**Kick-off: driverless parcel carrier**

The municipal company that runs the city's residential campuses and event villages is tendering for small driverless electric vehicles to take parcels to people's doors. It has too few drivers, and vans are barred from its footways. Plan for 200 vehicles a year.

**Work**
- Carry 400 kg as two consignments of 200 kg, locked apart, in at least 900 litres. Parcels up to 400 x 400 x 550 mm go in whole.
- Load and hand over from either pavement.
- Reach 25 km/h, climb 6 % fully laden, and stand safely on a 12 % ramp.
- Cover 30 km in an eight-hour shift on one charge. The depots' DC points give 20 A at up to 60 V.

**Where it must fit**
- Bays 2.6 m long, bollards 1.5 m apart, doorways 1.6 m high.
- Turn round in a 7 m street, and straddle 60 mm humps.
- Empty mass 350 kg, for the buyer's tail lifts.

**Safety**
- Stop from 25 km/h within 10 m when laden, even if power or computer fails.
- Any touch at front or rear stops it without software. Bystanders can stop it by hand.
- With no power, staff can still open the load space and push the vehicle away.

**Conditions**
- Outdoors all year, rain and hose washing, body surfaces up to 60 °C in the sun.
- The tender asks for ten years of spares, so tyres, bearings and brake wear parts must be standard sizes from more than one source.

We build special vehicles in welded metal. We have no presses for body-sized panels, and assembly is by fitters with hand tools.

**Design reasoning**

**What the round asks of the chassis**

I take 800 kg laden: 400 kg of parcels and about 400 kg of vehicle. A 6 % climb with 1.5 % rolling resistance needs 7,850 N x 0.075 = 589 N at the road. The other cases are an emergency stop without power, a one-wheel bump of 40 mm, and a bend taken at the point of tipping.

**A short wheelbase under a long box**

The street decides the wheelbase. With 1,120 mm and a mean lock of 28 degrees, the turning radius at the rear axle is 1,120 / tan 28 = 2.11 m, and the outermost sensor sweeps 3.05 m. At 1,500 mm, with the rear axle moved back, it would sweep 3.86 m and need 7.7 m of street.

The price is a long rear overhang. The two bays put about 298 of their 400 kg on the rear axle, so with parcels spread evenly each rear tyre carries some 255 kg. The 120/50-12 tyre is rated for 280.

The side sensors stand on arms at 595 mm from the centre, to see along both flanks past the 820 mm box. On the roof they would lose the ground beside the vehicle.

**Steel below, aluminium above**

A single steel body would save a joint, but steel sheet weighs nearly three times as much as aluminium of the same thickness. So a welded steel frame carries a separate aluminium box on six M10 bolts, and the two are built side by side. The bolts have 3.5 mm of play all round, which absorbs weld distortion.

The rails are 60 x 40 x 3 tube in S235. The rear box bolts carry about 140 kg, 610 mm behind the damper mounts: 1,373 N x 0.61 m = 838 N m, over two rails of 9.1 cm³, is 46 MPa. Three times that in a pothole is 138 MPa against 235.

The box frame is 50 x 30 x 2 tube in 6063, welded, with 5052 sheet bonded on. Tubes are sawn and plates laser-cut, which suits 200 a year and needs no dedicated tools.

**One motor on an axle that can roll**

Two direct hub motors would each have to hold 75 N m. One 3 kW motor behind a 17:1 reducer needs about 9 N m for the same 150 N m at the wheels. The climb takes 589 N x 0.215 m = 127 N m. At 25 km/h the wheels turn at 310 rpm and the motor at 5,270, inside its 6,000. The peak of 555 N m stays under the gearbox's 600 and puts 82 MPa of shear in the half shafts' thinnest section under torque, 25.8 mm.

An arm on two plain hinges would twist when one wheel rises. Here a U-shaped arm of 40 mm tube hangs on one spherical joint, and a Panhard rod holds the axle sideways.

**Front wheels that steer and do most of the stopping**

Each side has two 8 mm plate wishbones, a folded knuckle and a turned stub axle. Turning the wheels at rest takes an estimated 54 N m each, so roughly 1.2 kN at the rack with its 100 mm arms at full lock. The servo's 18 N m on a 17 mm pinion radius gives 1.06 kN steadily and 2.6 kN at peak. Steering at a standstill therefore uses the peak rating.

**Stopping when nothing works**

An electric servo drives a 19 mm tandem master cylinder. If its holding magnet loses power, a 900 N spring takes over: 900 N / 284 mm² = 3.2 MPa, or 32 bar, on all four discs. Four 28 mm pistons in each front caliper and two of 20 mm in each rear one put 80 % of the braking in front. That gives 2,260 + 580 N at the tyres, or 3.6 m/s² laden, and 6.94² / 7.1 = 6.8 m from 25 km/h before any delay.

At rest a spring brake on the motor holds 32 N m x 17 = 544 N m. A 12 % ramp needs 202.

Stop buttons and the contact edges on both bars sit in a two-channel relay loop that drops this magnet, the contactor and the steering enable.

**Doors for two pavements**

One wide door a side would swing more than a metre over the pavement, so each side has two of 531 mm, hinged at their outer ends. All four lock at a central partition, which also keeps the consignments apart. A door is a tube frame with a 1.5 mm skin, a foam core and a 0.8 mm liner. The liner gives the seal one flat face. A gas spring opens the door and a slotted check stops it at 110 degrees.

Both bays are open from floor to roof: a shelf in the front one would leave less than 350 mm of height, and the largest parcels need 400. In a stop at 8 m/s² the rear bay's 200 kg press on the partition with 1,600 N. The board cover on its back takes 1,600 N x 0.775 m / 8 = 155 N m over 3.9 cm³ at its weakest, or 40 MPa. The 40 mm of bare sheet above the cover see 800 N x 40 mm / 272 mm³ = 118 MPa against 160. The front bay's parcels press as hard on the front wall, so it is bonded to a cross tube between the front pillars: at most 151 N m over 3.0 cm³, or 50 MPa.

**Covers without presses**

Injection moulds for a sill over a metre long are out of proportion at 200 a year. Skirt and nose are 3 mm ABS, vacuum-formed and routed, with generous radii. A 1,116 mm sill grows 1,116 x 40 K x 0.00008 = 3.6 mm in the sun, shared between its two ends, so the seams over the wheels are 4 mm wide and the brackets are bonded on 2 mm elastic beds. Only small covers, such as wheel caps and sensor covers, are injection moulded. Wheels are sand cast in A356 and turned.

**Power, looms and hoses**

A 51.2 V, 100 Ah pack suits the 60 V chargers and refills in about five hours at 20 A. It sits low at mid-frame and slides out to the left once the sill there is off. A converter and a backup battery feed steering, brake and computer at 12 V. Cables and hoses run in separate lanes 36 mm apart under a tray between the rails, and the exposed units have sealed plugs, potted leads or capped studs. The box connects through one plug in its floor.

Motor, reducer, dampers, joints, calipers, locks and sensors are bought. Wheel bearings are 6205 in front and 6206 behind.

**Build and service order**

The frame is welded and coated, then takes steering and front suspension. The rear tray goes in before the rear axle, which is built on the bench and hung as one. Front tray, battery, undertray, power cables and brake hoses follow, then covers, bars and sensors with their looms. The finished box is lowered on and bolted from below, and the wheels go on last. Hatches in nose, box front and right sill reach the computer, the control case, and the isolator with the tow lever.

**Against the brief**

- Payload of 400 kg in two locked bays: partly met. By calculation the tyres hold with the parcels spread evenly, but 63 mm off centre they already bring a rear tyre to its 280 kg. Suspension and half shafts, which also bend under the wheels, must still be worked out for the bump and the tipping bend before release.
- Volume: met, about 990 litres inside the frame against 900.
- Parcels: met in both bays, with about 445 mm clear past the lock and 655 under the gas spring.
- Either pavement: met.
- 25 km/h, 6 % climb, 12 % ramp: met by calculation.
- 30 km in a shift: to be tested. I estimate 3.9 of 5.1 kWh.
- Charging: met, 16 cells x 3.65 V = 58.4 V when full, under the 60.
- Length 2,299 mm, width 1,284, height 1,432: met, against 2,600, 1,500 and 1,600.
- Street: met, 6.1 m swept of 7.
- Humps: met between the axles. The front ball joints' studs stand 112 mm up and ride with the wheels. The undertray's screws stand 130 and stay above 60 with the suspension on its stops. Not yet shown behind the rear axle, where the skirt ends at 190 instead of 140. With the rear fully down and the front fully up it dips to 102, where an edge at 140 would dip to 55. The 42 left over a hump let the rear tyres squash by 42 x 1,120 / 1,783 = 26; how far they do with the suspension on its stops must come from the tyre maker. Partly met ahead of the front axle, where the skirt still ends at 140. With the front fully down and the rear fully up it dips to 76, and the 16 left let the front tyres squash by only 16 x 1,120 / 1,453 = 12.
- Empty mass: missed. Frame 96, axle 53, front suspension 30, wheels and brakes 48, battery 50, box 78, covers 14 and electronics 27 make about 396 kg.
- Stop within 10 m: met on paper if the brakes bite within 3.2 m / 6.94 m/s = 0.46 s, to be tested wet and dry.
- Touch: partly met, at a creep and on the two bars alone, 228 mm up. The skirt above the bars, the nose, the sensor arms and the back of the box feel nothing. The edges give 8 mm, enough for 0.07 m/s, so the sensors must stop the vehicle first, and it creeps at 0.05 m/s within 0.3 m of anything.
- Stop by hand: partly met. Two buttons are on the nose and one on the right rear, but none on the left flank or the back.
- No power: partly met. One key lifts all four bolts, and one lever frees both spring brakes. But the lever lies behind a hatch with six screws, and the worm gear may hold the steering where it stopped.
- Rain, washing and sun: to be tested. The seams over the wheels may close to under 1 mm.
- Frost: missed. LiFePO4 cells must not be charged below 0 °C, and neither battery has a heater.
- Standard wear parts: met for bearings. Second sources for tyres, calipers and pads are still to be confirmed. Missed for the brake discs, which are our own castings.
- 200 a year: met without press tools.
- Hand tools: enough for the screws, but bearings, wheel studs and clinch nuts need a bench press and the 78 kg box a hoist. We must check that the workshop has both.

**Still to do**

The model below lacks all eight points, and nothing is built from it before they are settled.

1. Add contact edges on skirt, nose, sensor arms and the back of the box, and a safety-rated scanner at each end, all in the relay loop. The scanners' range is to be worked out: it must shrink with the speed and leave the creep to the edges, or the vehicle can't enter its bay.
2. Add stop buttons on the left flank and back, and lay their leads into both channels of the relay loop.
3. Put the tow lever behind a keyed flap, sprung to brake again when let go, so that nothing runs away on a ramp. Give the steering a hand-opened clutch.
4. Choose stronger rear tyres: parcels 63 mm off centre already add 298 x 63 / 750 = 25 kg to one.
5. Ask the buyer whether his tail lifts take the 396 kg and what the other points add; if not, lighten frame and box.
6. Fit a catalogue brake disc that two makers sell.
7. End the skirt at 160 ahead of the front wheels. Over a hump it then dips to 96, and the front tyres may squash by 36 x 1,120 / 1,459 = 27.6.
8. Give both batteries heaters that bring the cells above 0 °C before they charge.

design.py (build123d, millimetres) builds the pieces and their assembly, and ends with product, the parts list, where each made piece names the folder of its shop programs. Its other words: bodies: what moves as one, the first standing still; joins: how the copies of a body hold; joints: a tree, each at 0 in the pose drawn; stops: copies that meet at the end of a range; loops: pins that close a linkage; couples: gears, screws, belts and cables; rolls: how it runs on the floor; springs: their two ends; cables: drawn only; order: each copy with the way it comes from, and how far; show: about six seconds of the product at work; along: threaded on before the wire is fixed; carries: the load of its use; yearly: how many are made in a year; spec: the ratings, loads, sizes and flows of such a product; drives: what moves each axis; tools: tool points with their payload; unit: two parts of one bought reducer or screw; harnesses: wires and cables with their ends, holds and runs, cut to length. Part 1 of 6:

FILE: design.py
"""Driverless parcel carrier. x runs rearward from the middle of the wheelbase, y to its right, z up from the road.
Sizes named _U are distances from the centre plane. Body panels are drawn in the vehicle's frame, as is usual."""
import functools
import itertools
import math

from build123d import *


# Road wheels
AXLE_X, AXLE_Z, WHEEL_U = 560, 215, 375
TYRE_W, BEAD_D, RIM_D, RIM_W, WELL_D = 120, 304, 332, 100, 278  # rim 12 x MT 3.50 to ETRTO, for a tubeless 120/50-12 tyre
FLANGE_T, BEAD_SEAT_W, BEAD_TAPER, WELL_WALL = 5.5, 14, 5, 4
SPOKES, SPOKE_W, SPOKE_SLOT, SLOT_R = 5, 38, 10, 102
STUDS, STUD_PCD, PILOT_D = 4, 100, 60  # wheel face 4 x M12 on PCD 100 with centre bore 60
STUD_HOLE, KNURL_HOLE, CONE_D = 13, 12.1, 23  # the nuts sit in 60 degree cones
WHEEL_FACE, WHEEL_WEB, NAVE_D, CAP_D, CAP_H, CAP_WALL = 20, 14, 136, 132, 19, 2
CAP_GROOVE, BARB, BARB_W, BARB_Z, BARB_ROOT = (-7, -3), 0.6, 16, -3.55, 12  # from the cap's seat

# Skirt, nose, head, pods and bars
SKIN, SEAM, DRAFT = 3, 0.5, 2  # wall of the formed covers, half a seam, draft in degrees
SKIRT_SEAM = 2  # half an open seam of the skirt, where its plastic panels have room to grow in the sun
DECK_Z, SKIRT_Z, SKIRT_TAIL_Z, SKIRT_U = 570, 140, 190, 430  # behind the rear wheels the skirt ends higher, to clear humps
SKIRT_FRONT, SKIRT_REAR, FRONT_R, REAR_R = -915, 1250, 150, 120
SKIRT_TUCK = [(110, 32, 80), (170, 14, 36), (230, 4, 10), (290, 0, 0)]  # height, inset at sides and front, inset at the rear
SKIRT_SHOULDER = [(500, 0, 0), (527, 3, 7), (554, 12, 25), (581, 27, 54)]
QUARTER_X, FASCIA_U = 1135, 390  # seams of the rear and the front fascia
ARCH_R, LIP_H = 260, 5
SILL_LIP, WING_LIP = [(10, LIP_H, 20), (110, -40)], [(10, LIP_H, 20), (30, -4, 24), (46, -125)]  # from the arch's edge, height over the flank, radius
SCOOP_X, SCOOP_Z, SCOOP_R, SCOOP_DEPTH = 135, 215, 300, 13
REFLECTOR_X, REFLECTOR_Z, REFLECTOR = 180, 151, (50, 16, 4)
PLATE_W, PLATE_H, PLATE_Z, PLATE_DEPTH = 370, 120, 400, 12
LAMP_U, LAMP_Z, LAMP_D, LENS_D, TAIL_X = 322, 410, 100, 68, 1215
HEADLAMP_X = -850
EYE_Z, EYE = 305, (84, 60, 38)  # rear lidar
INLET_X, INLET_Z, QUARTER_SWITCHES = 990, 400, [(1015, 470), (1040, 400)]  # charging socket, stop button and key switch in the right quarter
SILL_HATCH, SILL_HATCH_Z = (132, 300, 12), 412  # height, width and corner radius of the service opening in the right sill
NOSE_LINE = [(-400, 520), (-897, 520), (-845, 1085, 330), (-620, 1320, 420), (-400, 1375)]  # x, z, radius
NOSE_U, NOSE_R, CROWN_Z = 408, 135, 1349
MARKER_X, MARKER_Z, INDICATOR_Z, INDICATOR_D, INDICATOR_H = -730, 640, 600, 50, 22
TRIM_LAP, TRIM_T, TRIM_BULB, TRIM_SQUEEZE = 12, 2, 9, 1.4  # the black seal between nose and box
SPLICE_X, SPLICE_U = -618, 200
STOP_U, STOP_Z, CAMERA_Z = 240, 820, 860  # stop buttons and camera on the nose's front
NOSE_HATCH, NOSE_HATCH_Z, HATCH_LAP = (200, 340, 12), 705, 18  # height, width and corner radius of the service opening
HEAD_LINE = [(-820, 1432, 6), (-820, 1368, 12), (-690, 1215), (-554, 1284), (-780, 1432, 70)]
HEAD_W, HEAD_R, HEAD_WALL, HEAD_LEAN = 196, 5.5, 3, 48
MAST_U, MAST_FOOT, MAST_HOLE, HEAD_CABLE_X = 60, (-655, -600), (-699, -618), -622
HEAD_FEET, HEAD_SCREWS = [(x, y) for x in (-632, -614) for y in (-42, 42)], [(y, z) for y in (-83, 83) for z in (-4, 16)]
HEAD_WINDOW, HEAD_EYE_Z, HEAD_GAP, HEAD_GASKET = (68, 17), 1401, 3, 4.2
HEAD_LIDAR, HEAD_CAMERA = (-22, 86, 38, 45), (45, 40, 30, 30)  # y, width, height, depth
POD_X, POD_U, POD_Z, POD_D, POD_H, POD_LOW = -755, 595, 905, 94, 84, -6
POD_ARM = [(30, 52, -4, 66), (80, 46, -5, 54), (128, 48, -24, 38), (165, 51, -44, 35)]  # from the ring's axis, width, bottom, top
POD_FOOT, POD_WALL = [(175, 58, -70, 70), (240, 58, -70, 70)], 2.5
POD_WEB, LIDAR_D, LIDAR_H, DOME_D = (32, 38), 80, 100, 70
DOME_Z, STUB, STUB_U, STUB_SCREWS_U, POD_SCREWS = 14, 20, 270, (290, 330), (100, 145)
POD_LEADS, POD_SLOT = [(0, 45), (17, 14)], 7  # x and z of the leads of lidar and camera, which drop into open slots
BAR_D, BAR_WALL, BAR_Z, BAR_U, BAR_SWEEP, BAR_BEND_R = 35, 2.5, 228, 435, 68, 120
BAR_FRONT, BAR_REAR, STAY_D, STAY_HOLE, EDGE_H, EDGE_LEAD_Y, EDGE_BOOT = -936, 1312, 20, 20.25, 8, -170, 21

# Cargo box
BOX_FRONT, BOX_REAR, BOX_U, ROOF_Z, BOX_R = -600, 1210, 410, 1410, 110
KNEE_Z, RAKE = 1105, 26  # above the knee the front leans back by this angle
SHEET, GAP, BOND = 2, 4, 0.1
EDGE_BREAK = 0.3  # on the cut edges that hands meet
FIT, FOOT_W, LANDING_LAP, SLIP_LENGTH = 4, 20, 12, 340  # the inner sheets stand this far clear of the welded frame, and are bonded by feet, laps and loose angles
SPONGE, HATCH_TAPE, GASKET = 2.4, 2.2, 2  # sponge seals are drawn at their free thickness; the room for one under a switch
BED = (2, 30, 120)  # elastic adhesive between a plastic panel and a steel bracket
SEAMS = (-562, -290, 245, 780, 1083)
ANTENNA_X, ANTENNA_D = -150, 115
WALL_RIVETS = [(97, 740), (97, 790)]
BEAM_H, BEAM_W, BEAM_WALL, FLOOR_T = 50, 30, 2, 3  # aluminium tube of the box frame
JOISTS_X, BOWS_X = (-560, -20, 530, 860), (-420, -30, SEAMS[2] + (SHEET + BEAM_H) / 2, 520, 820, 1075)  # the bows lie flat
STILE_D, PIVOT_BACK, DOOR_OPEN = 20, 14, 110
DOOR_SKIN, DOOR_TUBE, LINER_T, CORE_GAP = 1.5, 40, 0.8, 7  # a door is a bonded sandwich in a welded frame of tube 40 x 20
SEAL_W, SEAL_H, SEAL_IN = 14, 14, 2  # the liner laps the seal's whole width and squeezes it by 4.3
HINGE_D, HINGE_PIN, DOOR_WASHER = 14, 64, 1
DOOR_GAP, DOOR_FLOAT, CHECK_STUDS, CHECK_W, CHECK_PLAY = 7, 1.5, (150, 250), 20, 0.2  # studs on frame and door, from the pivot
GAS_EYES, GAS_RANGE, GAS_LUG_W = ((174, 238), (66, 37)), (215, 365), 40  # eyes on frame and door, from the pivot: 228 apart when shut, 352 when open
WALL_STAY_Z, LOCK_Z, BOLT_X, BOLT_U, BOLT, BOLT_LIFT = 920, 1087, 34, 355, 10, 12  # the first is the cross tube that holds the front wall
ROLLER_D, ROLLER_DROP, STRIKER_W = 13, 9, 15
WALL_HATCH, WALL_HATCH_Z = (220, 320, 12), 752  # service opening in the front wall
COVER_U, COVER_TOP, COVER_DEPTH, COVER_SCREWS_Z = 180, 1338, 70, (700, 1020, 1300)
DUCT_H, DUCT_DEPTH, DUCT_U, DUCT_SCREW_U = 52, 44, (183, 336), 290
LOCK_EARS, LOCK_H, LOCK_HOLE = [(-9, 65), (9, 65)], 55, (250, 1130)
AERIAL_HOLE_Z = 1320
LOCK_BOARD, LOCK_BOARD_Z, SOCKET_AT, RELEASE_AT = (100, 70), 1220, (285, -150), (285, 150)

# Frame
TUBE, TUBE_WALL, TUBE_R, RAIL_H, RAIL_U = 40, 3, 4, 60, 200
RAIL_X, BEARERS_X, BEARER_U = (-880, 1215), (-560, -245, 200, 860, 1085), 395
SEATS_X, SEAT_U = (*BEARERS_X[1:3], BEARERS_X[4]), 320
CRUSH_D, CRUSH_WALL = 20, 4.5  # sleeves where bolts pass through a tube; their welds are ground flush
SEAT_D, SEAT_WALL, SEAT_WASHER, SEAT_TAP = 25, 4, 4, 28  # a box bolt has 3.5 of play all round in its sleeve, whose welds are ground flush too
RIVET_HOLE, RIVET_HEAD, RIVET_THREAD = 9, 1.5, (-4.7, -11.2)  # rivet nut M6, as set
CLINCH = {5: (6.4, 8.7, 2), 6: (8.7, 11, 4)}  # self-clinching nuts: hole, body, height
CRADLE_X, CRADLE_U, CRADLE_Z = (-280, 160), 280, 160
BRACKET_T, BRACKET_HOLES, END_REACH, END_BRACKET_Z, END_PITCH = 3, (55, 82), 57, 380, 80
NOSE_POST_X, NOSE_TOP_Z, POD_BEAM_U, LUG_T, PLATE_T = -685, 1200, 350, 4, 5
PANEL_Z, PANEL_U, PANEL_SCREWS_Z, WING_U = (565, 860), 365, (610, 825), 350
TRAY_Z, FRONT_TRAY_X, REAR_TRAY_X, TRAY_SCREW_IN = 333, (-885, -663), (850, 1130), 65
CABLE_TRAY_X, LANES, STATIONS = (-395, 1105), range(-90, 91, 36), (-370, -140, 100, 300, 520, 740, 1040)
TIE_STRIP_X, TIE_STRIP_LANES = 35, range(-70, 71, 28)
PANEL_TIES, PORTS_X = [(-322, 750), (322, 750), (165, 810)], -758
HOSE_TIE_X, HOSE_TIE_Z = -685, 350  # the front brake hoses hang from the front tray's sides, and swing clear of the bulkhead
BATTERY, BATTERY_FOOT, ANGLE, ANGLE_WALL, UNDERTRAY_U = (388, 520, 230), 28, 40, 4, 250
TOW_X, TOW_Z, TOW_PIVOT, TOW_SWING, TOW_SCREWS = 65, 440, (-20, 38), 45, [(-52, -16), (52, 16)]  # the lever that frees both spring brakes

# Suspension
PIVOTS_U, ARM_LENGTH, ARMS_Z, ARM_T, WHEEL_TRAVEL = (100, 140), 212, (162, 312), 8, 40  # the lower arm first
CASTER, INCLINATION = 4, 9  # of the steering axis: 22 of trail, 37 of scrub radius
PIN_D, FORK_W, SHIM, SLEEVE_BORE, SLEEVE_D = 16, 130, 1, 18, 25  # the shims are the thrust washers too, and are picked to suit the welded fork
BUSH_FLANGE, END_FLOAT, FORK_LEAD = 1, 0.2, 12  # the fork stands ahead of the axle, clear of the steering's bellows
JOINT_SCREWS, JOINT_TOP, STUD_DROP, BALL_D = [(-22, -40), (22, -40)], 16, 26, 20
DAMPER, DAMPER_LEAN, DAMPER_FOOT, SPRING_SEATS = 240, 14, (120, 30), (62, 210)  # a damper's stops are set 22 to either side of this length at the rear and 23 in front, for 40 of travel at the wheels
TRAIL, TRAIL_BEND_R, ARM_BOLTS_X, CHEEK_GAP = 350, 120, (-125, 22), 40.4
REAR_DAMPER_TOP, REAR_LEAN = (-85, 230), 12  # from the axle
LINK_REACH, BALL_SLEEVE, PANHARD_D, PANHARD_WALL = 30, 39.8, 25, 2.5  # weld-on joints of trailing arm and Panhard rod
WEB_U, KNUCKLE_W, KNUCKLE_R = 345, 76, 15
CALIPER_SCREWS = [(-75, -38), (-75, 38)]
EAR_ROOT, EAR_RADII = 30, (20, 10)  # the caliper's ears leave the knuckle's web this far below and above the axle, in radii that run out before the bends
FRONT_CALIPER, REAR_CALIPER = (72, 114), (48, 108)  # length and reach; pistons of 2 x 28 and 1 x 20 a side put 80% of the braking on the front wheels
DISC_D, DISC_U, DISC_T, HAT_T, HUB_D, HUB_T = 180, 363, 8, 5, 120, 10
BEARING_6205, BEARING_6203, BEARING_6002 = (25, 33.6, 52, 15), (17, 24.4, 40, 12), (15, 20.4, 32, 9)  # bore, inner ring, outside, width
BEARING_6206, BEARING_HOUSING_D = (30, 40.4, 62, 16), 75
STUB_SEAT, BEARING_BORE = 24.99, 62.01  # 25 g6 and 62 H7: the ring of a wheel bearing that stands still slides, and only the one that turns is pressed
FRONT_BEARINGS_U, REAR_BEARING_U, REAR_HUB_U = (350, 384), 352, (375, 407)

# Drive, steering and brake
CASE_U, AXLE_D, AXLE_BORE, AXLE_PCD, AXLE_SCREWS, SHAFT_U = 50, 60, 44, 94, 8, 10
SPIGOT_U, ORING, ORING_GROOVE = 42, (53, 2), (44.6, 47.4)  # the cord is squeezed by a quarter
GEAR_R = (72, 18, 51, 12)  # pitch radii: crown wheel, lay pinion, lay wheel, input pinion; 17:1 in all
MOTOR_FLANGE, MOTOR_PCD, MOTOR_D, MOTOR_LENGTH = 130, 150, 124, 180
SPLINE_TEETH, SPLINE_ANGLE, SPLINE_SHIFT, SPLINE_D, SPLINE_BORE, SPLINE_MAJOR = 27, 20, 0.8, 28.8, 27, 29.3  # automobile spline JIS D 2001, 29 x 27 x 1, flank fit
SPLINE_ROOT = 26.1  # the shop's hob cuts 0.25 deeper than the standard asks
SPLINE_ENDS_U, RUN_OUT, RELIEF_D, RELIEF_R, SHAFT_D, AXLE_FLANGE_T = (44, 390), 11, 25.8, 2, 35, 7
STEER_ARM, ACKERMANN, RACK_TRAVEL, RACK_U, RACK_D, INNER_BALL_U = 100, 18, 47, 117, 20, 137
ARM_WAIST, RACK_FLAT = (66, 96), 1  # along the steering arm, where its inner edge turns in to the eye; depth of the rack's air way
COLLAR_D, COLLAR_GROOVE, BELLOWS_U = 36, (4, 8), (69, 187)
MODULE, TEETH, RACK_GAPS, BACKLASH, PINION_W = 2, 17, 19, 0.12, 20
HOUSING_X, HOUSING_U, HOUSING_Z = (-30 - FORK_LEAD, 58), 66, (-28, 32)
HOUSING_SCREWS = [(y, z) for y in (-55, 55) for z in (-19, 19)]
SERVO_SCREWS, SENSOR_SCREWS = [(x, y) for x in (-10, 22) for y in (-48, 48)], [(0, -26), (0, 26)]
SERVO_KEY_Z, SERVO_KEY, SERVO_TAP, SENSOR_TAP = 54, 25, 14, 11
BRAKE_X, BRAKE_H, BRAKE_STROKE, BRAKE_PORTS = -700, 30, 25, (-33, -11, 11, 33)
CONTROL_BOARD, CONTROL_Z, BOARD_T, STANDOFF = (160, 100), 735, 1.6, 12
CONTROL_CASE, LID_H, CASE_WALL, GLAND_H = (254, 180, 72), 18, 3, 50
GLANDS = {"Rear loom": (-60, -1, 14), "Front loom": (0, -1, 9.8), "Nose loom": (-95, 1, 6.8), "Board lead": (50, -1, 5), "CAN lead": (90, 1, 5.2)}  # y, lower or upper wall, bore as tightened

# Sizes that follow from those above
RAIL_TOP = DECK_Z - TUBE
RAIL_LOW, RAIL_Z, BEARER_Z = RAIL_TOP - RAIL_H, RAIL_TOP - RAIL_H / 2, DECK_Z - TUBE / 2
RAIL_IN, RAIL_OUT, CRADLE_TOP = RAIL_U - TUBE / 2, RAIL_U + TUBE / 2, CRADLE_Z + TUBE / 2
END_POSTS_X = (SKIRT_FRONT + SKIN + END_REACH, SKIRT_REAR - SKIN - END_REACH)
POST_FACE = NOSE_POST_X - TUBE / 2
PANEL_X, BATTERY_X, HEAD_SEAT_Z = POST_FACE - RIVET_HEAD, sum(CRADLE_X) / 2, NOSE_TOP_Z + LUG_T
KINGPIN_U, TRAIL_X, RACK_X, RACK_Z = PIVOTS_U[0] + ARM_LENGTH, AXLE_X - TRAIL, STEER_ARM - AXLE_X, ARMS_Z[1]
BALL_LEAD, BALL_INSET = (round((ARMS_Z[1] - ARMS_Z[0]) * math.tan(math.radians(angle)), 1) for angle in (CASTER, INCLINATION))  # of the lower and the upper ball
UPPER_LENGTH, PIN_LENGTH = KINGPIN_U - BALL_INSET - PIVOTS_U[1], FORK_W - 2 * SHIM
FORK_X, SLEEVE_LENGTH = -AXLE_X - FORK_LEAD, PIN_LENGTH - 2 * BUSH_FLANGE - END_FLOAT
REAR_DAMPER_FOOT = tuple(top - DAMPER * part(math.radians(REAR_LEAN)) for top, part in zip(REAR_DAMPER_TOP, (math.sin, math.cos)))
PANHARD_X, PANHARD_Y, PANHARD_Z = BEARERS_X[3], (-RAIL_U, RAIL_OUT + RAIL_H / 2), CRADLE_TOP + LINK_REACH
PINION_X, TIE_U = RACK_D / 2 - MODULE + MODULE * TEETH / 2, KINGPIN_U - BALL_INSET - ACKERMANN
STUB_Z, BATTERY_STOP_U, ROLLER_U = POD_Z + DOME_Z, BATTERY[1] / 2 + BATTERY_FOOT + 0.2, BOLT_U - (BOLT + ROLLER_D) / 2 - BOND
LAY_X, MOTOR_X = sum(GEAR_R[:2]), sum(GEAR_R)
HUB_FACE_U = WHEEL_U + WHEEL_FACE - HAT_T
INDICATOR_GRIP = NOSE_R - math.sqrt((NOSE_R - SKIN) ** 2 - 12 ** 2)  # two flats of its nut bear in the hollow of the corner
FRAME_U = BOX_U - SHEET - BEAM_W  # inner face of the box frame
DOOR_Z = (DECK_Z + BEAM_H, ROOF_Z - SHEET - BEAM_H)
DOOR_MID, DOOR_H, DOOR_REACH = sum(DOOR_Z) / 2, DOOR_Z[1] - DOOR_Z[0] - 2 * DOOR_GAP, SEAMS[2] - SEAMS[1] - GAP - PIVOT_BACK
HINGES_X, HINGE_U = (SEAMS[1] + GAP / 2 + PIVOT_BACK, SEAMS[3] - GAP / 2 - PIVOT_BACK), BOX_U - DOOR_SKIN - STILE_D / 2
STRIKER_X, GAS_Z, BOW_Z = GAP / 2 + DOOR_TUBE, DOOR_MID + DOOR_H / 2 - DOOR_TUBE, ROOF_Z - SHEET - BEAM_W / 2
FRAME_X, FLOOR_Z = (BOX_FRONT + SHEET + BOND, BOX_REAR - BOX_R), DOOR_Z[0] + FLOOR_T
FRONT_HOLES = [(20.5, [(-LAMP_U, LAMP_Z), (LAMP_U, LAMP_Z)]), (25, [(-RAIL_U, BAR_Z), (RAIL_U, BAR_Z)]), (12, [(-EDGE_LEAD_Y, BAR_Z)])]
REAR_HOLES = [(20.5, [(-LAMP_U, LAMP_Z), (LAMP_U, LAMP_Z), (0, EYE_Z)]), FRONT_HOLES[1], (12, [(EDGE_LEAD_Y, BAR_Z)])]

# Cased units: what carries them, the middle of the foot, the way their length lies, then length, width and height
UNITS = {
    "Traction controller": ("Rear tray", (990, 0), 0, (210, 140, 56)),
    "Converter": ("Rear tray", (990, -124), 0, (200, 90, 60)),
    "Main fuse": ("Rear tray", (910, 125), 0, (80, 40, 56)),
    "Contactor": ("Rear tray", (1050, 125), 0, (80, 60, 56)),
    "Brake servo": ("Brake bed", (BRAKE_X, -88), 90, (130, 70, 56)),
    "Master cylinder": ("Brake bed", (BRAKE_X, 80), 90, (110, 60, 46)),
    "Backup battery": ("Front tray", (-790, -76), 90, (156, 70, 115)),
    "Fuse box": ("Front tray", (-790, 96), 90, (120, 80, 50)),
    "Radar": ("Front tray", (-868, 0), 90, (110, 26, 80)),
    "Computer": ("Equipment panel", (0, 680), 0, (280, 180, 76)),
    "Router": ("Equipment panel", (-275, 680), 90, (90, 70, 30)),
    "Inertial unit": ("Equipment panel", (275, 595), 0, (56, 44, 26)),
    "Loudspeaker": ("Equipment panel", (275, 680), 90, (76, 76, 40)),
}
FOOT_T, TERMINAL_H, FUSE_PITCH, BUSBAR_W, BUSBAR_T = 3.5, 62, 50, 20, 2
CONTROLLER_STUDS = {"B+": (85, 45), "B-": (85, -20), "U": (-85, 40), "V": (-85, 10), "W": (-85, -20)}


X, Y, Z = Vector(1, 0, 0), Vector(0, 1, 0), Vector(0, 0, 1)
PLAN, SIDE, END = Plane.XY, Plane.XZ, Plane.YZ
ADD, CUT, COMMON = Mode.ADD, Mode.SUBTRACT, Mode.INTERSECT
FAR = 2000


def tan(degrees):
    return math.tan(math.radians(degrees))


def sin(degrees):
    return math.sin(math.radians(degrees))


def cos(degrees):
    return math.cos(math.radians(degrees))


def grid(xs, ys):
    return [(x, y) for x in xs for y in ys]


def pair(size, about=0):
    return about - size, about + size


def ring(pcd, count, start=None):
    start = 180 / count if start is None else start
    return [(pcd / 2 * cos(start + k * 360 / count), pcd / 2 * sin(start + k * 360 / count)) for k in range(count)]


# ---- Sketches and features that many pieces use

def outline(*corners):
    """A polygon; a corner (x, y, r) is rounded."""
    with BuildSketch() as sketch:
        with BuildLine():
            Polyline([c[:2] for c in corners], close=True)
        make_face()
        for x, y, r in (c for c in corners if len(c) > 2):
            fillet(sketch.vertices().sort_by_distance((x, y, 0))[0], r)
    return sketch.sketch


def oblong(x0, x1, y0, y1, r=0):
    return outline(*[(x, y, r) if r else (x, y) for x, y in ((x0, y0), (x1, y0), (x1, y1), (x0, y1))])


def halved(*corners):
    """An outline that is symmetric about its y axis, from its right half."""
    return outline(*corners, *[(-c[0], *c[1:]) for c in reversed(corners)])


def inset(sketch, by):
    with BuildSketch() as smaller:
        add(sketch)
        if by:
            offset(amount=-by, kind=Kind.INTERSECTION)
    return smaller.sketch


def folded(points, t, r):
    """Section of a sheet of thickness t along a middle line, with inside radius r."""
    points = [Vector(*p) for p in points]
    ways = [(b - a).normalized() for a, b in zip(points, points[1:])]
    left, right = [], []
    for p, a, b in zip(points, ways[:1] + ways, ways + ways[-1:]):
        out, turn = Z.cross(a + b) * (t / 2 / (1 + a.dot(b))), a.cross(b).Z
        for face, q, inside in ((left, p + out, turn > 0), (right, p - out, turn < 0)):
            face.append((q.X, q.Y, r if inside else r + t) if abs(turn) > 1e-6 else (q.X, q.Y))
    return outline(*right, *reversed(left))


def slab(sketch, plane, start, end, mode=ADD):
    extrude(plane.offset(start) * sketch, amount=end - start, dir=plane.z_dir, mode=mode)


def block(x0, x1, y0, y1, z0, z1, mode=ADD):
    with Locations((x0, y0, z0)):
        Box(x1 - x0, y1 - y0, z1 - z0, align=Align.MIN, mode=mode)


def rounds(d, plane, start, end, points=((0, 0),), mode=ADD):
    with Locations([plane.offset(start).location * Pos(*p) for p in points]):
        Cylinder(d / 2, end - start, align=(Align.CENTER, Align.CENTER, Align.MIN), mode=mode)


def holes(d, plane, points=((0, 0),), start=-FAR, end=FAR):
    rounds(d, plane, start, end, points, CUT)


def turned(profile, mode=ADD, plane=PLAN):
    """Revolves a profile of (diameter, z) or (diameter, z, radius) about the plane's normal."""
    section = plane.location * (SIDE * outline(*[(p[0] / 2, *p[1:]) for p in profile]))
    revolve(section, Axis(plane.origin, plane.z_dir), mode=mode)


def break_edges(sheet, size, faces=2):
    """Chamfers the cut edges of a sheet on both sides, which are its largest faces; a size of 0 leaves the blank as cut."""
    if size:
        rim = [e for face in sheet.faces().sort_by(SortBy.AREA)[-faces:] for e in face.edges()]
        chamfer([e for e in rim if rim.count(e) == 1], size)


def hexagon(flats):
    return outline(*ring(flats / cos(30), 6, 0))


def tube(w, h, wall, r, plane, start, end):
    slab(oblong(*pair(w / 2), *pair(h / 2), r), plane, start, end)
    slab(oblong(*pair(w / 2 - wall), *pair(h / 2 - wall), max(r - wall, 0)), plane, start, end, CUT)


def keyway(length, width, plane, start, end, mode=CUT):
    with BuildSketch() as slot:
        SlotOverall(length, width)
    slab(slot.sketch, plane, start, end, mode)


def lathed(profile):
    with BuildPart() as p:
        turned(profile)
    return p.part


def grooved(d, floor, start, end):
    return [(d, start), (floor, start), (floor, end), (d, end)]


def sleeve_profile(bore, outside, length, edge=0.5):
    return [(bore, edge), (bore + 2 * edge, 0), (outside - 2 * edge, 0), (outside, edge),
            (outside, length - edge), (outside - 2 * edge, length), (bore + 2 * edge, length), (bore, length - edge)]


# ---- Skirt, nose, head and pods

def skirt_plan(by, rear):
    u, front = SKIRT_U - by, SKIRT_FRONT + by
    right = [(SKIRT_REAR - rear, u, REAR_R - by), (-AXLE_X, u), (front, u + (front + AXLE_X) * tan(DRAFT), FRONT_R - by)]
    return outline(*right, *[(c[0], -c[1], *c[2:]) for c in reversed(right)])


def skirt_sections(rows, wall):
    sections = []
    for below, row, above in zip(rows[:1] + rows, rows, rows[1:] + rows[-1:]):
        slopes = [(above[k] - below[k]) / (above[0] - below[0]) * bool(row[k]) for k in (1, 2)]
        sections.append(PLAN.offset(row[0]) * skirt_plan(*[by + wall * math.hypot(1, s) for by, s in zip(row[1:], slopes)]))
    return sections


@functools.cache
def skirt_body(wall=0):
    """The skirt as one solid; with a wall, the room inside it."""
    seat = LAMP_D + 9 + 1.9 * wall
    with BuildPart() as hollows:
        for side in pair(1):
            middle = (0, side * (SKIRT_U + SCOOP_R - SCOOP_DEPTH), SCOOP_Z)
            with BuildSketch(Plane(middle, x_dir=X, z_dir=Y)):  # scoop in the sill
                SlotCenterToCenter(2 * SCOOP_X, 2 * (SCOOP_R + wall))
                split(bisect_by=Plane.XZ)
            revolve(axis=Axis(middle, X))
            for x, way in ((TAIL_X, X), (HEADLAMP_X, -X)):  # lamp seats
                turned([(0, -wall), (seat, -wall, 4.5 + wall), (seat + 7, 80 - wall), (0, 80 - wall)], plane=Plane((x, side * LAMP_U, LAMP_Z), x_dir=Z, z_dir=way))
        floor = oblong(*pair(PLATE_W / 2 + wall), *pair(PLATE_H / 2 + wall, PLATE_Z), 12 + wall)  # number plate recess
        loft([END.offset(SKIRT_REAR - PLATE_DEPTH - wall) * floor, END.offset(SKIRT_REAR + PLATE_DEPTH - wall) * inset(floor, -2)])
        fillet([e for e in hollows.edges() if abs(e.center().X - SKIRT_REAR + PLATE_DEPTH + wall) < 0.01], 2 + wall)
    with BuildPart() as p:
        slab(skirt_plan(wall, wall), PLAN, SKIRT_TUCK[-1][0], SKIRT_SHOULDER[0][0])
        loft(skirt_sections(SKIRT_TUCK, wall))
        loft(skirt_sections(SKIRT_SHOULDER, wall))
        add(hollows.part, mode=CUT)
        fillet([e for e in p.edges(Select.NEW) if abs(e.center().X) > AXLE_X + ARCH_R and abs(e.center().Z - LAMP_Z) < 80], 2 * SKIN - wall)
    return p.part


def flank_seat(x, u, z, side):
    return Plane((x, side * u, z), x_dir=Z, z_dir=side * Y)


def lipped_skirt(wall, lips):
    with BuildPart() as p:
        add(skirt_body(wall))
        for x, side, profile in lips:
            with BuildSketch(Plane((x, side * SKIRT_U, AXLE_Z), x_dir=-Z, z_dir=side * X)):
                add(inset(halved(*[(ARCH_R + out, *rest) for out, *rest in profile]), wall))
                split(bisect_by=Plane.YZ)
            revolve(axis=Axis((x, 0, AXLE_Z), Y))
    return p.part


WING_LIPS, SILL_LIPS = [(-AXLE_X, side, WING_LIP) for side in pair(1)], [(x, -1, SILL_LIP) for x in pair(AXLE_X)]


def skirt_panel(xs, ys, lips=(), drilled=(), low=SKIRT_Z):
    with BuildPart() as p:
        add(lipped_skirt(0, lips))
        block(*xs, *ys, low, DECK_Z - 1, COMMON)
        add(lipped_skirt(SKIN, lips), mode=CUT)
        for x, side, _ in lips:  # wheel arches
            keyway(2 * ARCH_R + AXLE_Z, 2 * ARCH_R, flank_seat(x, SKIRT_U, AXLE_Z / 2, side), -100, 10)
        for d, points in drilled:
            holes(d, END, points)
    return p.part


def make_front_fascia():
    return skirt_panel((-FAR, -AXLE_X - SKIRT_SEAM), pair(FASCIA_U - 1.5 * BOND), WING_LIPS, FRONT_HOLES)


def make_left_wing():
    return skirt_panel((-FAR, -AXLE_X - SKIRT_SEAM), (-FAR, -FASCIA_U), WING_LIPS[:1])


def make_right_wing():
    with BuildPart() as p:
        mirror(make_left_wing(), SIDE)
    return p.part


def make_sill():
    return skirt_panel(pair(AXLE_X - SKIRT_SEAM), (-FAR, 0), SILL_LIPS)


SILL_SEAT = Plane((0, SKIRT_U, SILL_HATCH_Z), x_dir=X, z_dir=Y)


def make_right_sill():
    with BuildPart() as p:
        mirror(make_sill(), SIDE)
        slab(opening(*SILL_HATCH), SILL_SEAT, -10, 10, CUT)
        holes(RIVET_HOLE, SILL_SEAT, hatch_screws(SILL_HATCH), -10, 10)
    return p.part


def make_left_quarter():
    return skirt_panel((AXLE_X + SKIRT_SEAM, QUARTER_X - SKIRT_SEAM), (-FAR, 0), SILL_LIPS[1:], low=SKIRT_TAIL_Z)


def make_right_quarter():
    with BuildPart() as p:
        mirror(make_left_quarter(), SIDE)
        holes(20.5, SIDE, [(INLET_X, INLET_Z)])
        holes(22.25, SIDE, QUARTER_SWITCHES)
    return p.part


def make_rear_fascia():
    return skirt_panel((QUARTER_X + SKIRT_SEAM, FAR), pair(FAR), drilled=REAR_HOLES, low=SKIRT_TAIL_Z)


def nose_flank(x, wall=0):
    """Half the nose's width at x."""
    return NOSE_U - wall + (x - BOX_FRONT) * tan(DRAFT)


def rake_x(z):
    return BOX_FRONT + (z - KNEE_Z) * tan(RAKE)


@functools.cache
def nose_body(wall=0):
    back, foot = NOSE_LINE[0]
    with BuildPart() as p:
        slab(inset(outline(*NOSE_LINE), wall), SIDE, *pair(SKIRT_U))
        slab(outline(*[(x, s * nose_flank(x, wall)) for x, s in ((0, -1), (0, 1), (-FAR, 1), (-FAR, -1))]), PLAN, 0, FAR, COMMON)
        fillet([e for e in p.edges() if abs(e.center().Y) > 300 and e.center().Z > foot + 20 and e.center().X < back - 20], NOSE_R - wall)
    return p.part


def nose_face(y, z):
    """A place on the nose's leaning front."""
    (x0, z0), (x1, z1, _) = NOSE_LINE[1:3]
    return Plane((x0 + (x1 - x0) * (z - z0) / (z1 - z0), y, z), x_dir=Y, z_dir=(z0 - z1, 0, x1 - x0))


def marker_seat(side):
    return Plane((MARKER_X, side * nose_flank(MARKER_X), MARKER_Z), x_dir=Z, z_dir=(-sin(DRAFT), side * cos(DRAFT), 0))


def indicator_seat(side):
    """The middle of one of the nose's rounded corners."""
    front, flank = nose_face(0, INDICATOR_Z).offset(-NOSE_R), marker_seat(side).offset(-NOSE_R)
    out = (front.z_dir + flank.z_dir).normalized()
    return Plane(flank.intersect(Axis(front.origin, Y)) + NOSE_R * out, x_dir=front.z_dir.cross(flank.z_dir), z_dir=out)


POD_OPENING = (POD_FOOT[0][1] + 4, 2 * POD_FOOT[0][3] + 2, 11)  # width, height, corner radius
MAST_OPENING = (MAST_HOLE[1] - MAST_HOLE[0], 2 * MAST_U + 18, 12)


def opening(width, height, r):
    return oblong(*pair(height / 2), *pair(width / 2), r)


def pod_seat(side):
    return flank_seat(POD_X + 0.5, NOSE_U, POD_Z, side)


def hatch_screws(size):
    height, width, _ = size
    return grid(pair(width / 2 + HATCH_LAP), (0, *pair(height / 2 - 15)))


def hatch(size, edge):
    height, width, r = size
    with BuildPart() as p:
        slab(opening(height + 2 * HATCH_LAP, width + 4 * HATCH_LAP, r), PLAN, 0, SHEET)
        break_edges(p.part, edge)
        holes(7, PLAN, hatch_screws(size))
    return p.part


def make_nose_hatch(edge=EDGE_BREAK):  # for the computer, the fuse box and the brake fluid
    return hatch(NOSE_HATCH, edge)


def make_wall_hatch(edge=EDGE_BREAK):  # for the control case
    return hatch(WALL_HATCH, edge)


def make_sill_hatch(edge=EDGE_BREAK):  # for the battery's isolator and the tow lever
    return hatch(SILL_HATCH, edge)


def make_nose():
    with BuildPart() as p:
        add(nose_body())
        block(-FAR, BOX_FRONT - GAP, *pair(NOSE_U - 1), DECK_Z + 1, KNEE_Z - GAP / 2, COMMON)
        add(nose_body(SKIN), mode=CUT)
        for y in pair(STOP_U):
            holes(22.25, nose_face(y, STOP_Z), start=-10, end=10)  # 22 mm panel hole
        holes(20.5, nose_face(0, CAMERA_Z), start=-10, end=10)  # front camera
        slab(opening(*NOSE_HATCH), Plane(nose_face(0, NOSE_HATCH_Z).origin, x_dir=Y, z_dir=X), -30, 30, CUT)
        holes(RIVET_HOLE, nose_face(0, NOSE_HATCH_Z), hatch_screws(NOSE_HATCH), -10, 10)
        for side in pair(1):
            slab(opening(*POD_OPENING), pod_seat(side), -40, 0, CUT)
            holes(20.5, marker_seat(side), start=-10, end=10)
            holes(20.5, indicator_seat(side), start=-10, end=10)
    return p.part


def make_nose_cap():
    foot = KNEE_Z + GAP / 2
    with BuildPart() as p:
        add(nose_body())
        slab(outline((-FAR, foot), (rake_x(foot) - GAP, foot), *grid([rake_x(CROWN_Z) - GAP], (CROWN_Z, FAR)), (-FAR, FAR)), SIDE, *pair(FAR), COMMON)
        add(nose_body(SKIN), mode=CUT)
        slab(opening(*MAST_OPENING), Plane((sum(MAST_HOLE) / 2, 0, 0), Y, Z), 0, FAR, CUT)
    return p.part


def make_seam_bead():
    """Sealant that fills the seam between nose and cap."""
    with BuildPart() as p:
        add(nose_body())
        block(-FAR, BOX_FRONT - GAP, *pair(NOSE_U - 1), *pair(GAP / 2, KNEE_Z), COMMON)
        add(nose_body(SKIN), mode=CUT)
    return p.part


def make_nose_seal():
    """Its tail is stuck on the rear edge of nose and cap, and the box presses on its bulb."""
    def band(*ahead):
        near, far = ([(BOX_FRONT - by, DECK_Z + 1), (BOX_FRONT - by, KNEE_Z), (rake_x(ROOF_Z) - by, ROOF_Z)] for by in ahead)
        return outline(*near, *reversed(far))
    with BuildPart() as p:
        add(nose_body(-TRIM_T))
        slab(band(-TRIM_SQUEEZE, GAP + TRIM_LAP), SIDE, *pair(FAR), COMMON)
        add(nose_body(TRIM_BULB - TRIM_T), mode=CUT)
        with BuildPart(mode=CUT):
            block(*pair(FAR), *pair(NOSE_U - 1), 0, FAR)
            block(*pair(FAR), *pair(FAR), KNEE_Z + GAP / 2, FAR)
            slab(band(GAP, GAP + 2 * TRIM_LAP), SIDE, *pair(FAR), COMMON)
            add(nose_body(), mode=COMMON)
    return p.part


HEAD_AXIS = cos(HEAD_LEAN) * Z - sin(HEAD_LEAN) * X


def head_body(wall=0):
    (x, z), half = HEAD_LINE[0][:2], HEAD_W / 2 - wall
    with BuildPart() as p:
        slab(inset(outline(*HEAD_LINE), wall), SIDE, *pair(HEAD_W))
        for side in pair(1):
            split(bisect_by=Plane((x, side * half, z), z_dir=side * Y + HEAD_AXIS * tan(1.2)), keep=Keep.BOTTOM)
        fillet([e for e in p.edges() if abs(e.center().Y) > half / 2 and e.center().Z > HEAD_LINE[3][1]], HEAD_R - wall)
    return p.part


def make_head(drilled=True):
    """A hood that leans forward from the nose cap."""
    window = END.offset(HEAD_LINE[0][0] + HEAD_WALL / 2)
    with BuildPart() as p:
        add(head_body())
        add(head_body(HEAD_WALL), mode=CUT)
        add(nose_body(-HEAD_GAP), mode=CUT)
        loft([Pos(HEAD_AXIS * 4 * k) * (window * oblong(*pair(HEAD_WINDOW[0] - k / 2), *pair(HEAD_WINDOW[1] - k / 2, HEAD_EYE_Z), 5)) for k in pair(1)], mode=CUT)
        if drilled:
            holes(4.5, window, [(y, HEAD_EYE_Z + z) for y, z in HEAD_SCREWS], *pair(HEAD_WALL))
    return p.part


def make_head_gasket():  # stuck on the cap all round the mast's opening, under the rim of the hood
    with BuildPart() as p:
        add(head_body(-3))
        add(head_body(HEAD_WALL + 2), mode=CUT)
        add(nose_body(-HEAD_GASKET), mode=COMMON)
        add(nose_body(), mode=CUT)
    return p.part


def make_head_mast():  # stands on the frame and carries the hood, a lidar and a camera
    half = LUG_T / 2
    face, foot = Plane((HEAD_LINE[0][0] + HEAD_WALL + half, 0, HEAD_EYE_Z), x_dir=Y, z_dir=X), HEAD_SEAT_Z + half
    with BuildPart() as p:
        slab(folded([(face.origin.X, HEAD_EYE_Z), (face.origin.X, HEAD_EYE_Z - 28), *grid(MAST_FOOT, [foot])], LUG_T, LUG_T), SIDE, *pair(MAST_U))
        slab(oblong(*pair(HEAD_W / 2 - 7), -20, 23, 3), face, *pair(half))
        slab(oblong(*pair(32, HEAD_LIDAR[0]), *pair(12), 4), face, *pair(half), CUT)
        holes(18, face, [(HEAD_CAMERA[0], 0)])
        holes(3.4, face, sensor_screws(HEAD_LIDAR) + sensor_screws(HEAD_CAMERA))
        holes(4, face, HEAD_SCREWS)
        holes(CLINCH[6][0], PLAN, HEAD_FEET)
        holes(22, PLAN, [(HEAD_CABLE_X, 0)])
    return p.part


def pod_arm(wall=0):
    """One half of a pod's waisted arm and foot; the origin is on the ring's axis and y runs to the nose."""
    def section(y, width, bottom, top, shift=0):
        x, low, high = width / 2 - wall, bottom + wall, top - wall
        return SIDE.offset(-y - shift) * outline((0, low), (x, low + x * tan(4), 9 - wall), (x, high - x * tan(4), 9 - wall), (0, high))
    with BuildPart() as p:
        loft([section(*row) for row in POD_ARM[:-1]] + [section(*POD_ARM[-1], 0.8 * wall)])
        loft([section(*row, 0.8 * wall) for row in POD_ARM[-1:] + POD_FOOT], ruled=True)
    return p.part


def pod_screw_wells(grow, mode):
    for y in POD_SCREWS:
        turned([(0, -grow), (10 + 2 * grow, -grow, POD_WALL / 2 + grow), (12 + 2 * grow, 20), (0, 20)], mode, Plane((STUB / 2 + 2, y, DOME_Z), x_dir=Y, z_dir=X))


def make_pod_cover_a():
    end = POD_FOOT[1][0] - 22
    with BuildPart() as p:
        add(pod_arm())
        with BuildPart(mode=CUT) as room:
            add(pod_arm(POD_WALL))
            pod_screw_wells(2, CUT)
            fillet([e for e in room.edges() if e.is_closed and e.center().X > STUB - POD_WALL], POD_WALL / 2)  # roots of the screw wells
        pod_screw_wells(0, CUT)
        holes(4.5, END, grid(POD_SCREWS, [DOME_Z]))
        holes(POD_D + 1, PLAN)
        slab(outline((-FAR, end - FAR * tan(1)), (FAR, end + FAR * tan(1)), (0, FAR)), PLAN, *pair(FAR), CUT)
    return p.part


def make_pod_cover_b():
    with BuildPart() as p:
        mirror(make_pod_cover_a(), END)
    return p.part


def make_pod_collar():  # seals a pod's foot in the nose
    width, height, r = POD_OPENING
    with BuildPart() as p:
        slab(opening(height + 1, width + 1, r), SIDE, *pair(11, NOSE_U - 14 - POD_U))
        add(pod_arm(), mode=CUT)
        mirror(pod_arm(), END, mode=CUT)
    return p.part


POD_TOP = POD_LOW + POD_H
POD_RING = [(DOME_D + 2, POD_LOW), (POD_D - 8, POD_LOW), (POD_D, POD_LOW + 12), (POD_D, POD_TOP - 1), (POD_D - 2, POD_TOP), (LIDAR_D + 3, POD_TOP), (LIDAR_D + 1, POD_TOP - 1),
            (LIDAR_D + 1, POD_WEB[1]), (25, POD_WEB[1]), (25, POD_WEB[0]), (DOME_D + 0.4, POD_WEB[0]), (DOME_D + 0.4, POD_LOW + 0.8)]
LIDAR_SCREWS = ring(50, 3, 90)


def make_pod_ring():
    with BuildPart() as p:
        turned(POD_RING)
        holes(4.5, PLAN, LIDAR_SCREWS, *POD_WEB)
        holes(4, END, [(0, DOME_Z)])
        for (x, z), way in zip(POD_LEADS, (1, -1)):
            keyway(POD_H + POD_SLOT, POD_SLOT, Plane((x, 0, z + way * POD_H / 2), x_dir=Z, z_dir=Y), 0, POD_D)
    return p.part


def bar_line():
    return [(-BAR_SWEEP, -BAR_U), (0, BAR_SWEEP - BAR_U), (0, BAR_U - BAR_SWEEP), (-BAR_SWEEP, BAR_U)]


def make_bar():
    with BuildPart() as p:
        with BuildLine() as path:
            FilletPolyline(bar_line(), radius=BAR_BEND_R)
        with BuildSketch(Plane(path.line @ 0, z_dir=path.line % 0)):
            Circle(BAR_D / 2)
            Circle(BAR_D / 2 - BAR_WALL, mode=CUT)
        sweep()
        holes(STAY_HOLE, END, grid(pair(RAIL_U), [0]), -BAR_D, 0)
        holes(8, END, [(EDGE_LEAD_Y, 0)], -BAR_D, BAR_D)
    return p.part


def stay_profile(post_x, bar_x):
    length = abs(bar_x - post_x) - TUBE / 2 - 8
    return [(0, 22), (10, 22), (10, 0), (STAY_D - 1, 0), (STAY_D, 0.5), (STAY_D, length - 1), (STAY_D - 2, length), (0, length)]


def make_front_stay():
    return lathed(stay_profile(END_POSTS_X[0], BAR_FRONT))


def make_rear_stay():
    return lathed(stay_profile(END_POSTS_X[1], BAR_REAR))


def make_pod_stub():  # z is the distance from the centre plane
    with BuildPart() as p:
        block(*pair(STUB / 2), *pair(STUB / 2), STUB_U, POD_U - POD_D / 2)
        holes(10, END, grid([0], STUB_SCREWS_U))
        holes(4, END, [(0, POD_U - y) for y in POD_SCREWS])
    return p.part


def sensor_screws(unit):
    y, width, _, _ = unit
    return grid(pair(width / 2 - 4, y), [0])


def make_splice():  # bonded across the seam between nose and cap
    with BuildPart() as p:
        slab(oblong(-45, 22, -13, 13, 6), PLAN, 0, SHEET)
    return p.part


def make_skirt_bracket():  # bonded to the skirt at x = 0 and screwed to a bearer's side
    half = BRACKET_T / 2
    with BuildPart() as p:
        slab(folded([(-95, -half), *grid([-half - BED[0]], (-half, 42))], BRACKET_T, BRACKET_T), PLAN, -205, 16)
        slab(outline((-35, 20), (-35, -55, 6), (5, -55), (5, 20)), SIDE, *pair(FAR), CUT)
        slab(outline((-96, -20), (-96, -206), (-34, -206)), SIDE, *pair(FAR), CUT)
        holes(6.6, SIDE, [(-x, 0) for x in BRACKET_HOLES])
    return p.part


def make_end_bracket():  # bonded to a fascia at x = 0 and screwed to an end post
    half = BRACKET_T / 2
    with BuildPart() as p:
        slab(folded([(-END_REACH - 14, half), *grid([-half - BED[0]], (half, 38))], BRACKET_T, BRACKET_T), PLAN, *pair(END_PITCH / 2 + 20))
        holes(6.6, SIDE, grid([-END_REACH], pair(END_PITCH / 2)))
    return p.part


def make_nose_bracket():  # bonded to the nose's flank and screwed to the equipment panel
    half, x, pitch = BRACKET_T / 2, PANEL_X - 1.5 * BRACKET_T, PANEL_SCREWS_Z[1] - PANEL_SCREWS_Z[0]
    flank = [(along - half, nose_flank(x + along, SKIN) - half - BED[0] - BOND / 2 - WING_U) for along in (0, 70)]
    with BuildPart() as p:
        slab(folded([(-half, -14), *flank], BRACKET_T, BRACKET_T), PLAN, *pair(pitch / 2 + 15))
        holes(CLINCH[6][0], END, grid([0], pair(pitch / 2)))
    return p.part


# ---- Welded frame and what is screwed to it

def frame_tube(plane, start, end):
    tube(TUBE, TUBE, TUBE_WALL, TUBE_R, plane, start, end)


def plain_tube(length):
    with BuildPart() as p:
        frame_tube(PLAN, 0, length)
    return p.part


def tray_screws(span):
    return span[0] + TRAY_SCREW_IN, span[1] - TRAY_SCREW_IN


def make_rail():
    with BuildPart() as p:
        tube(TUBE, RAIL_H, TUBE_WALL, TUBE_R, END, *RAIL_X)
        holes(RIVET_HOLE, SIDE, grid(tray_screws(FRONT_TRAY_X) + tray_screws(REAR_TRAY_X), [0]), start=0)
    return p.part


def make_bearer():
    with BuildPart() as p:
        frame_tube(SIDE, *pair(BEARER_U))
        holes(SEAT_D, PLAN, grid([0], pair(SEAT_U)))
        holes(RIVET_HOLE, END, [(SKIRT_U - SKIN - back, 0) for back in BRACKET_HOLES], start=0)
        holes(RIVET_HOLE, END, [(back + SKIN - SKIRT_U, 0) for back in BRACKET_HOLES], end=0)
    return p.part


def make_cradle_post():
    return plain_tube(RAIL_LOW - CRADLE_TOP)


def make_cradle_rail():
    return plain_tube(CRADLE_X[1] - CRADLE_X[0] - TUBE)


def make_keel():
    return plain_tube(CRADLE_X[0] - TUBE / 2 - FORK_X - FORK_W / 2 - PLATE_T)


def make_damper_beam():
    return plain_tube(2 * RAIL_IN)


def make_cradle_beam():
    with BuildPart() as p:
        frame_tube(SIDE, *pair(CRADLE_U))
        chamfer(p.faces().filter_by(Axis.Y).edges(), EDGE_BREAK)
        holes(RIVET_HOLE, PLAN, grid([0], pair(UNDERTRAY_U)), end=0)
    return p.part


def make_end_post():
    with BuildPart() as p:
        frame_tube(PLAN, -25, RAIL_LOW - BAR_Z)
        holes(CRUSH_D, END)
        holes(RIVET_HOLE, SIDE, grid([0], pair(END_PITCH / 2, END_BRACKET_Z - BAR_Z)), end=0)
    return p.part

def make_nose_post():
    with BuildPart() as p:
        frame_tube(PLAN, 0, NOSE_TOP_Z - RAIL_TOP)
        holes(RIVET_HOLE, END, [(0, z - RAIL_TOP) for z in PANEL_SCREWS_Z], end=0)
    return p.part


def make_pod_beam():
    with BuildPart() as p:
        frame_tube(SIDE, *pair(POD_BEAM_U))
        holes(CRUSH_D, END, [(side * u, 0) for side, u in grid(pair(1), STUB_SCREWS_U)])
    return p.part


def bolt_sleeve(d, wall):
    with BuildPart() as p:
        rounds(d, PLAN, *pair(TUBE / 2))
        holes(d - 2 * wall, PLAN)
    return p.part


def make_crush_tube():
    return bolt_sleeve(CRUSH_D, CRUSH_WALL)


def make_seat_sleeve():
    return bolt_sleeve(SEAT_D, SEAT_WALL)


def make_lever_plate():  # hangs from the right rail and carries the tow lever
    with BuildPart() as p:
        slab(halved((65, -26, 6), (65, 26, 6), (45, RAIL_Z - TOW_Z, 6)), PLAN, -PLATE_T, 0)
        holes(6, PLAN, TOW_SCREWS)
    return p.part


def make_head_shelf():
    back, half = HEAD_CABLE_X - NOSE_POST_X + 32, LUG_T / 2
    with BuildPart() as p:
        slab(folded([(-TUBE / 2, half), (back, half), (back, -32)], LUG_T, LUG_T), SIDE, *pair(RAIL_OUT + 6))
        holes(6.6, PLAN, [(x - NOSE_POST_X, y) for x, y in HEAD_FEET])
        holes(22, PLAN, [(HEAD_CABLE_X - NOSE_POST_X, 0)])
    return p.part


def make_battery_angle():
    with BuildPart() as p:
        slab(outline((0, 0), (ANGLE, 0), (ANGLE, ANGLE_WALL), (ANGLE_WALL, ANGLE_WALL), (ANGLE_WALL, ANGLE), (0, ANGLE)), SIDE, *pair(BATTERY_STOP_U))
        holes(10.5, PLAN, grid([ANGLE / 2 + 2], pair(BATTERY[1] / 2 + 15)))
    return p.part


def make_battery_stop():  # on the far end of an angle; the pack meets it with its holes over the nuts
    with BuildPart() as p:
        slab(oblong(*pair(ANGLE / 2), 0, 18, 2), PLAN, 0, LUG_T)
    return p.part


def make_bulkhead(edge=EDGE_BREAK):
    side, ear = PIVOTS_U[0] + 25, PIVOTS_U[1] + 18
    with BuildPart() as p:
        slab(halved((side, SKIRT_Z - 5, 15), (side, ARMS_Z[1] - 55, 20), *[(ear, z, 15) for z in pair(15, ARMS_Z[1])], (side, ARMS_Z[1] + 50, 20),
                    (side, RAIL_LOW - 25, 30), (RAIL_IN, RAIL_LOW + 4), (RAIL_IN, RAIL_TOP - 4)), PLAN, *pair(PLATE_T / 2))
        slab(oblong(*pair(70), 200, 262, 20), PLAN, *pair(FAR), CUT)
        slab(oblong(*pair(92), 365, 490, 15), PLAN, *pair(FAR), CUT)  # cable way
        break_edges(p.part, edge)
        holes(10.5, PLAN, [(y, z) for u, z in zip(PIVOTS_U, ARMS_Z) for y in pair(u)])
        holes(9, PLAN, [(y, RACK_Z + z) for y, z in HOUSING_SCREWS])
    return p.part


def make_bulkhead_channel():  # boxes the two bulkheads, and so takes the braking force to the keel
    u, low, top = PIVOTS_U[0] - 21, ARMS_Z[0] + 8, ARMS_Z[1] - 12
    with BuildPart() as p:
        slab(folded([(-u, top), (-u, low), (u, low), (u, top)], BRACKET_T, BRACKET_T), END, *pair(FORK_W / 2))
        holes(30, PLAN)  # drain
    return p.part


def make_damper_lug():
    with BuildPart() as p:
        slab(halved((17, -17, 15), (17, 72)), PLAN, *pair(LUG_T / 2))
        holes(10.5, PLAN)
    return p.part


def link_lug(reach):
    with BuildPart() as p:
        slab(halved((17, -17, 15), (17, reach)), PLAN, *pair(PLATE_T / 2))
        holes(12.5, PLAN)
    return p.part


def make_hanger():
    return link_lug(LINK_REACH)


def make_panhard_lug():
    return link_lug(LINK_REACH + 45)


def make_panhard_post():
    with BuildPart() as p:
        tube(TUBE, RAIL_H, TUBE_WALL, TUBE_R, PLAN, LINK_REACH, RAIL_TOP - PANHARD_Z)
    return p.part


MUDGUARD_R, MUDGUARD_T, MUDGUARD_W, MUDGUARD_ARC = 285, 1.2, 175, 140
MUDGUARD_NOTCHES, NOTCH_ARC, NOTCH_DEPTH = (23, -12), 11, 10
GUARD_STAY_X, GUARD_STAY_FOOT = 205, 150


def make_mudguard():
    def arc(start, sweep, width, mode):
        section = Plane((0, 0, 0), x_dir=(sin(start), 0, cos(start)), z_dir=(-cos(start), 0, sin(start)))
        revolve(section * oblong(MUDGUARD_R, MUDGUARD_R + MUDGUARD_T, 0, width), Axis((0, 0, 0), -Y), sweep, mode=mode)
    with BuildPart() as p:
        arc(MUDGUARD_ARC / 2, MUDGUARD_ARC, MUDGUARD_W, ADD)
        for start in MUDGUARD_NOTCHES:  # for the damper lug
            arc(start, NOTCH_ARC, NOTCH_DEPTH, CUT)
    return p.part


def make_guard_stay():
    """A gusset from the rail's side to the back of a mudguard's tail; x runs outward, y is the height."""
    low, top = AXLE_Z + math.sqrt((MUDGUARD_R + MUDGUARD_T) ** 2 - (GUARD_STAY_X - SHEET / 2) ** 2), RAIL_TOP - 6
    with BuildPart() as p:
        slab(outline((0, low), (GUARD_STAY_FOOT, low), (GUARD_STAY_FOOT, low + 10), (14, top), (0, top)), PLAN, *pair(SHEET / 2))
        slab(outline((22, low + 20, 8), (100, low + 20, 8), (22, low + 76, 8)), PLAN, *pair(FAR), CUT)
    return p.part


def tie_holes(stations, lanes):
    holes(7, PLAN, grid(stations, [y - lanes.step / 2 for y in (*lanes, lanes[-1] + lanes.step)]))


def make_tie_strip():
    with BuildPart() as p:
        slab(oblong(-10, TIE_STRIP_X + 15, *pair(TIE_STRIP_LANES[-1] + 28), 5), PLAN, -BRACKET_T, 0)
        tie_holes([TIE_STRIP_X], TIE_STRIP_LANES)
    return p.part


def make_cable_tray():
    u, half = LANES[-1] + 32, MUDGUARD_T / 2
    with BuildPart() as p:
        slab(folded([(-u, -10), (-u, -half), (u, -half), (u, -10)], MUDGUARD_T, MUDGUARD_T), END, *CABLE_TRAY_X)
        tie_holes(STATIONS, LANES)
    return p.part
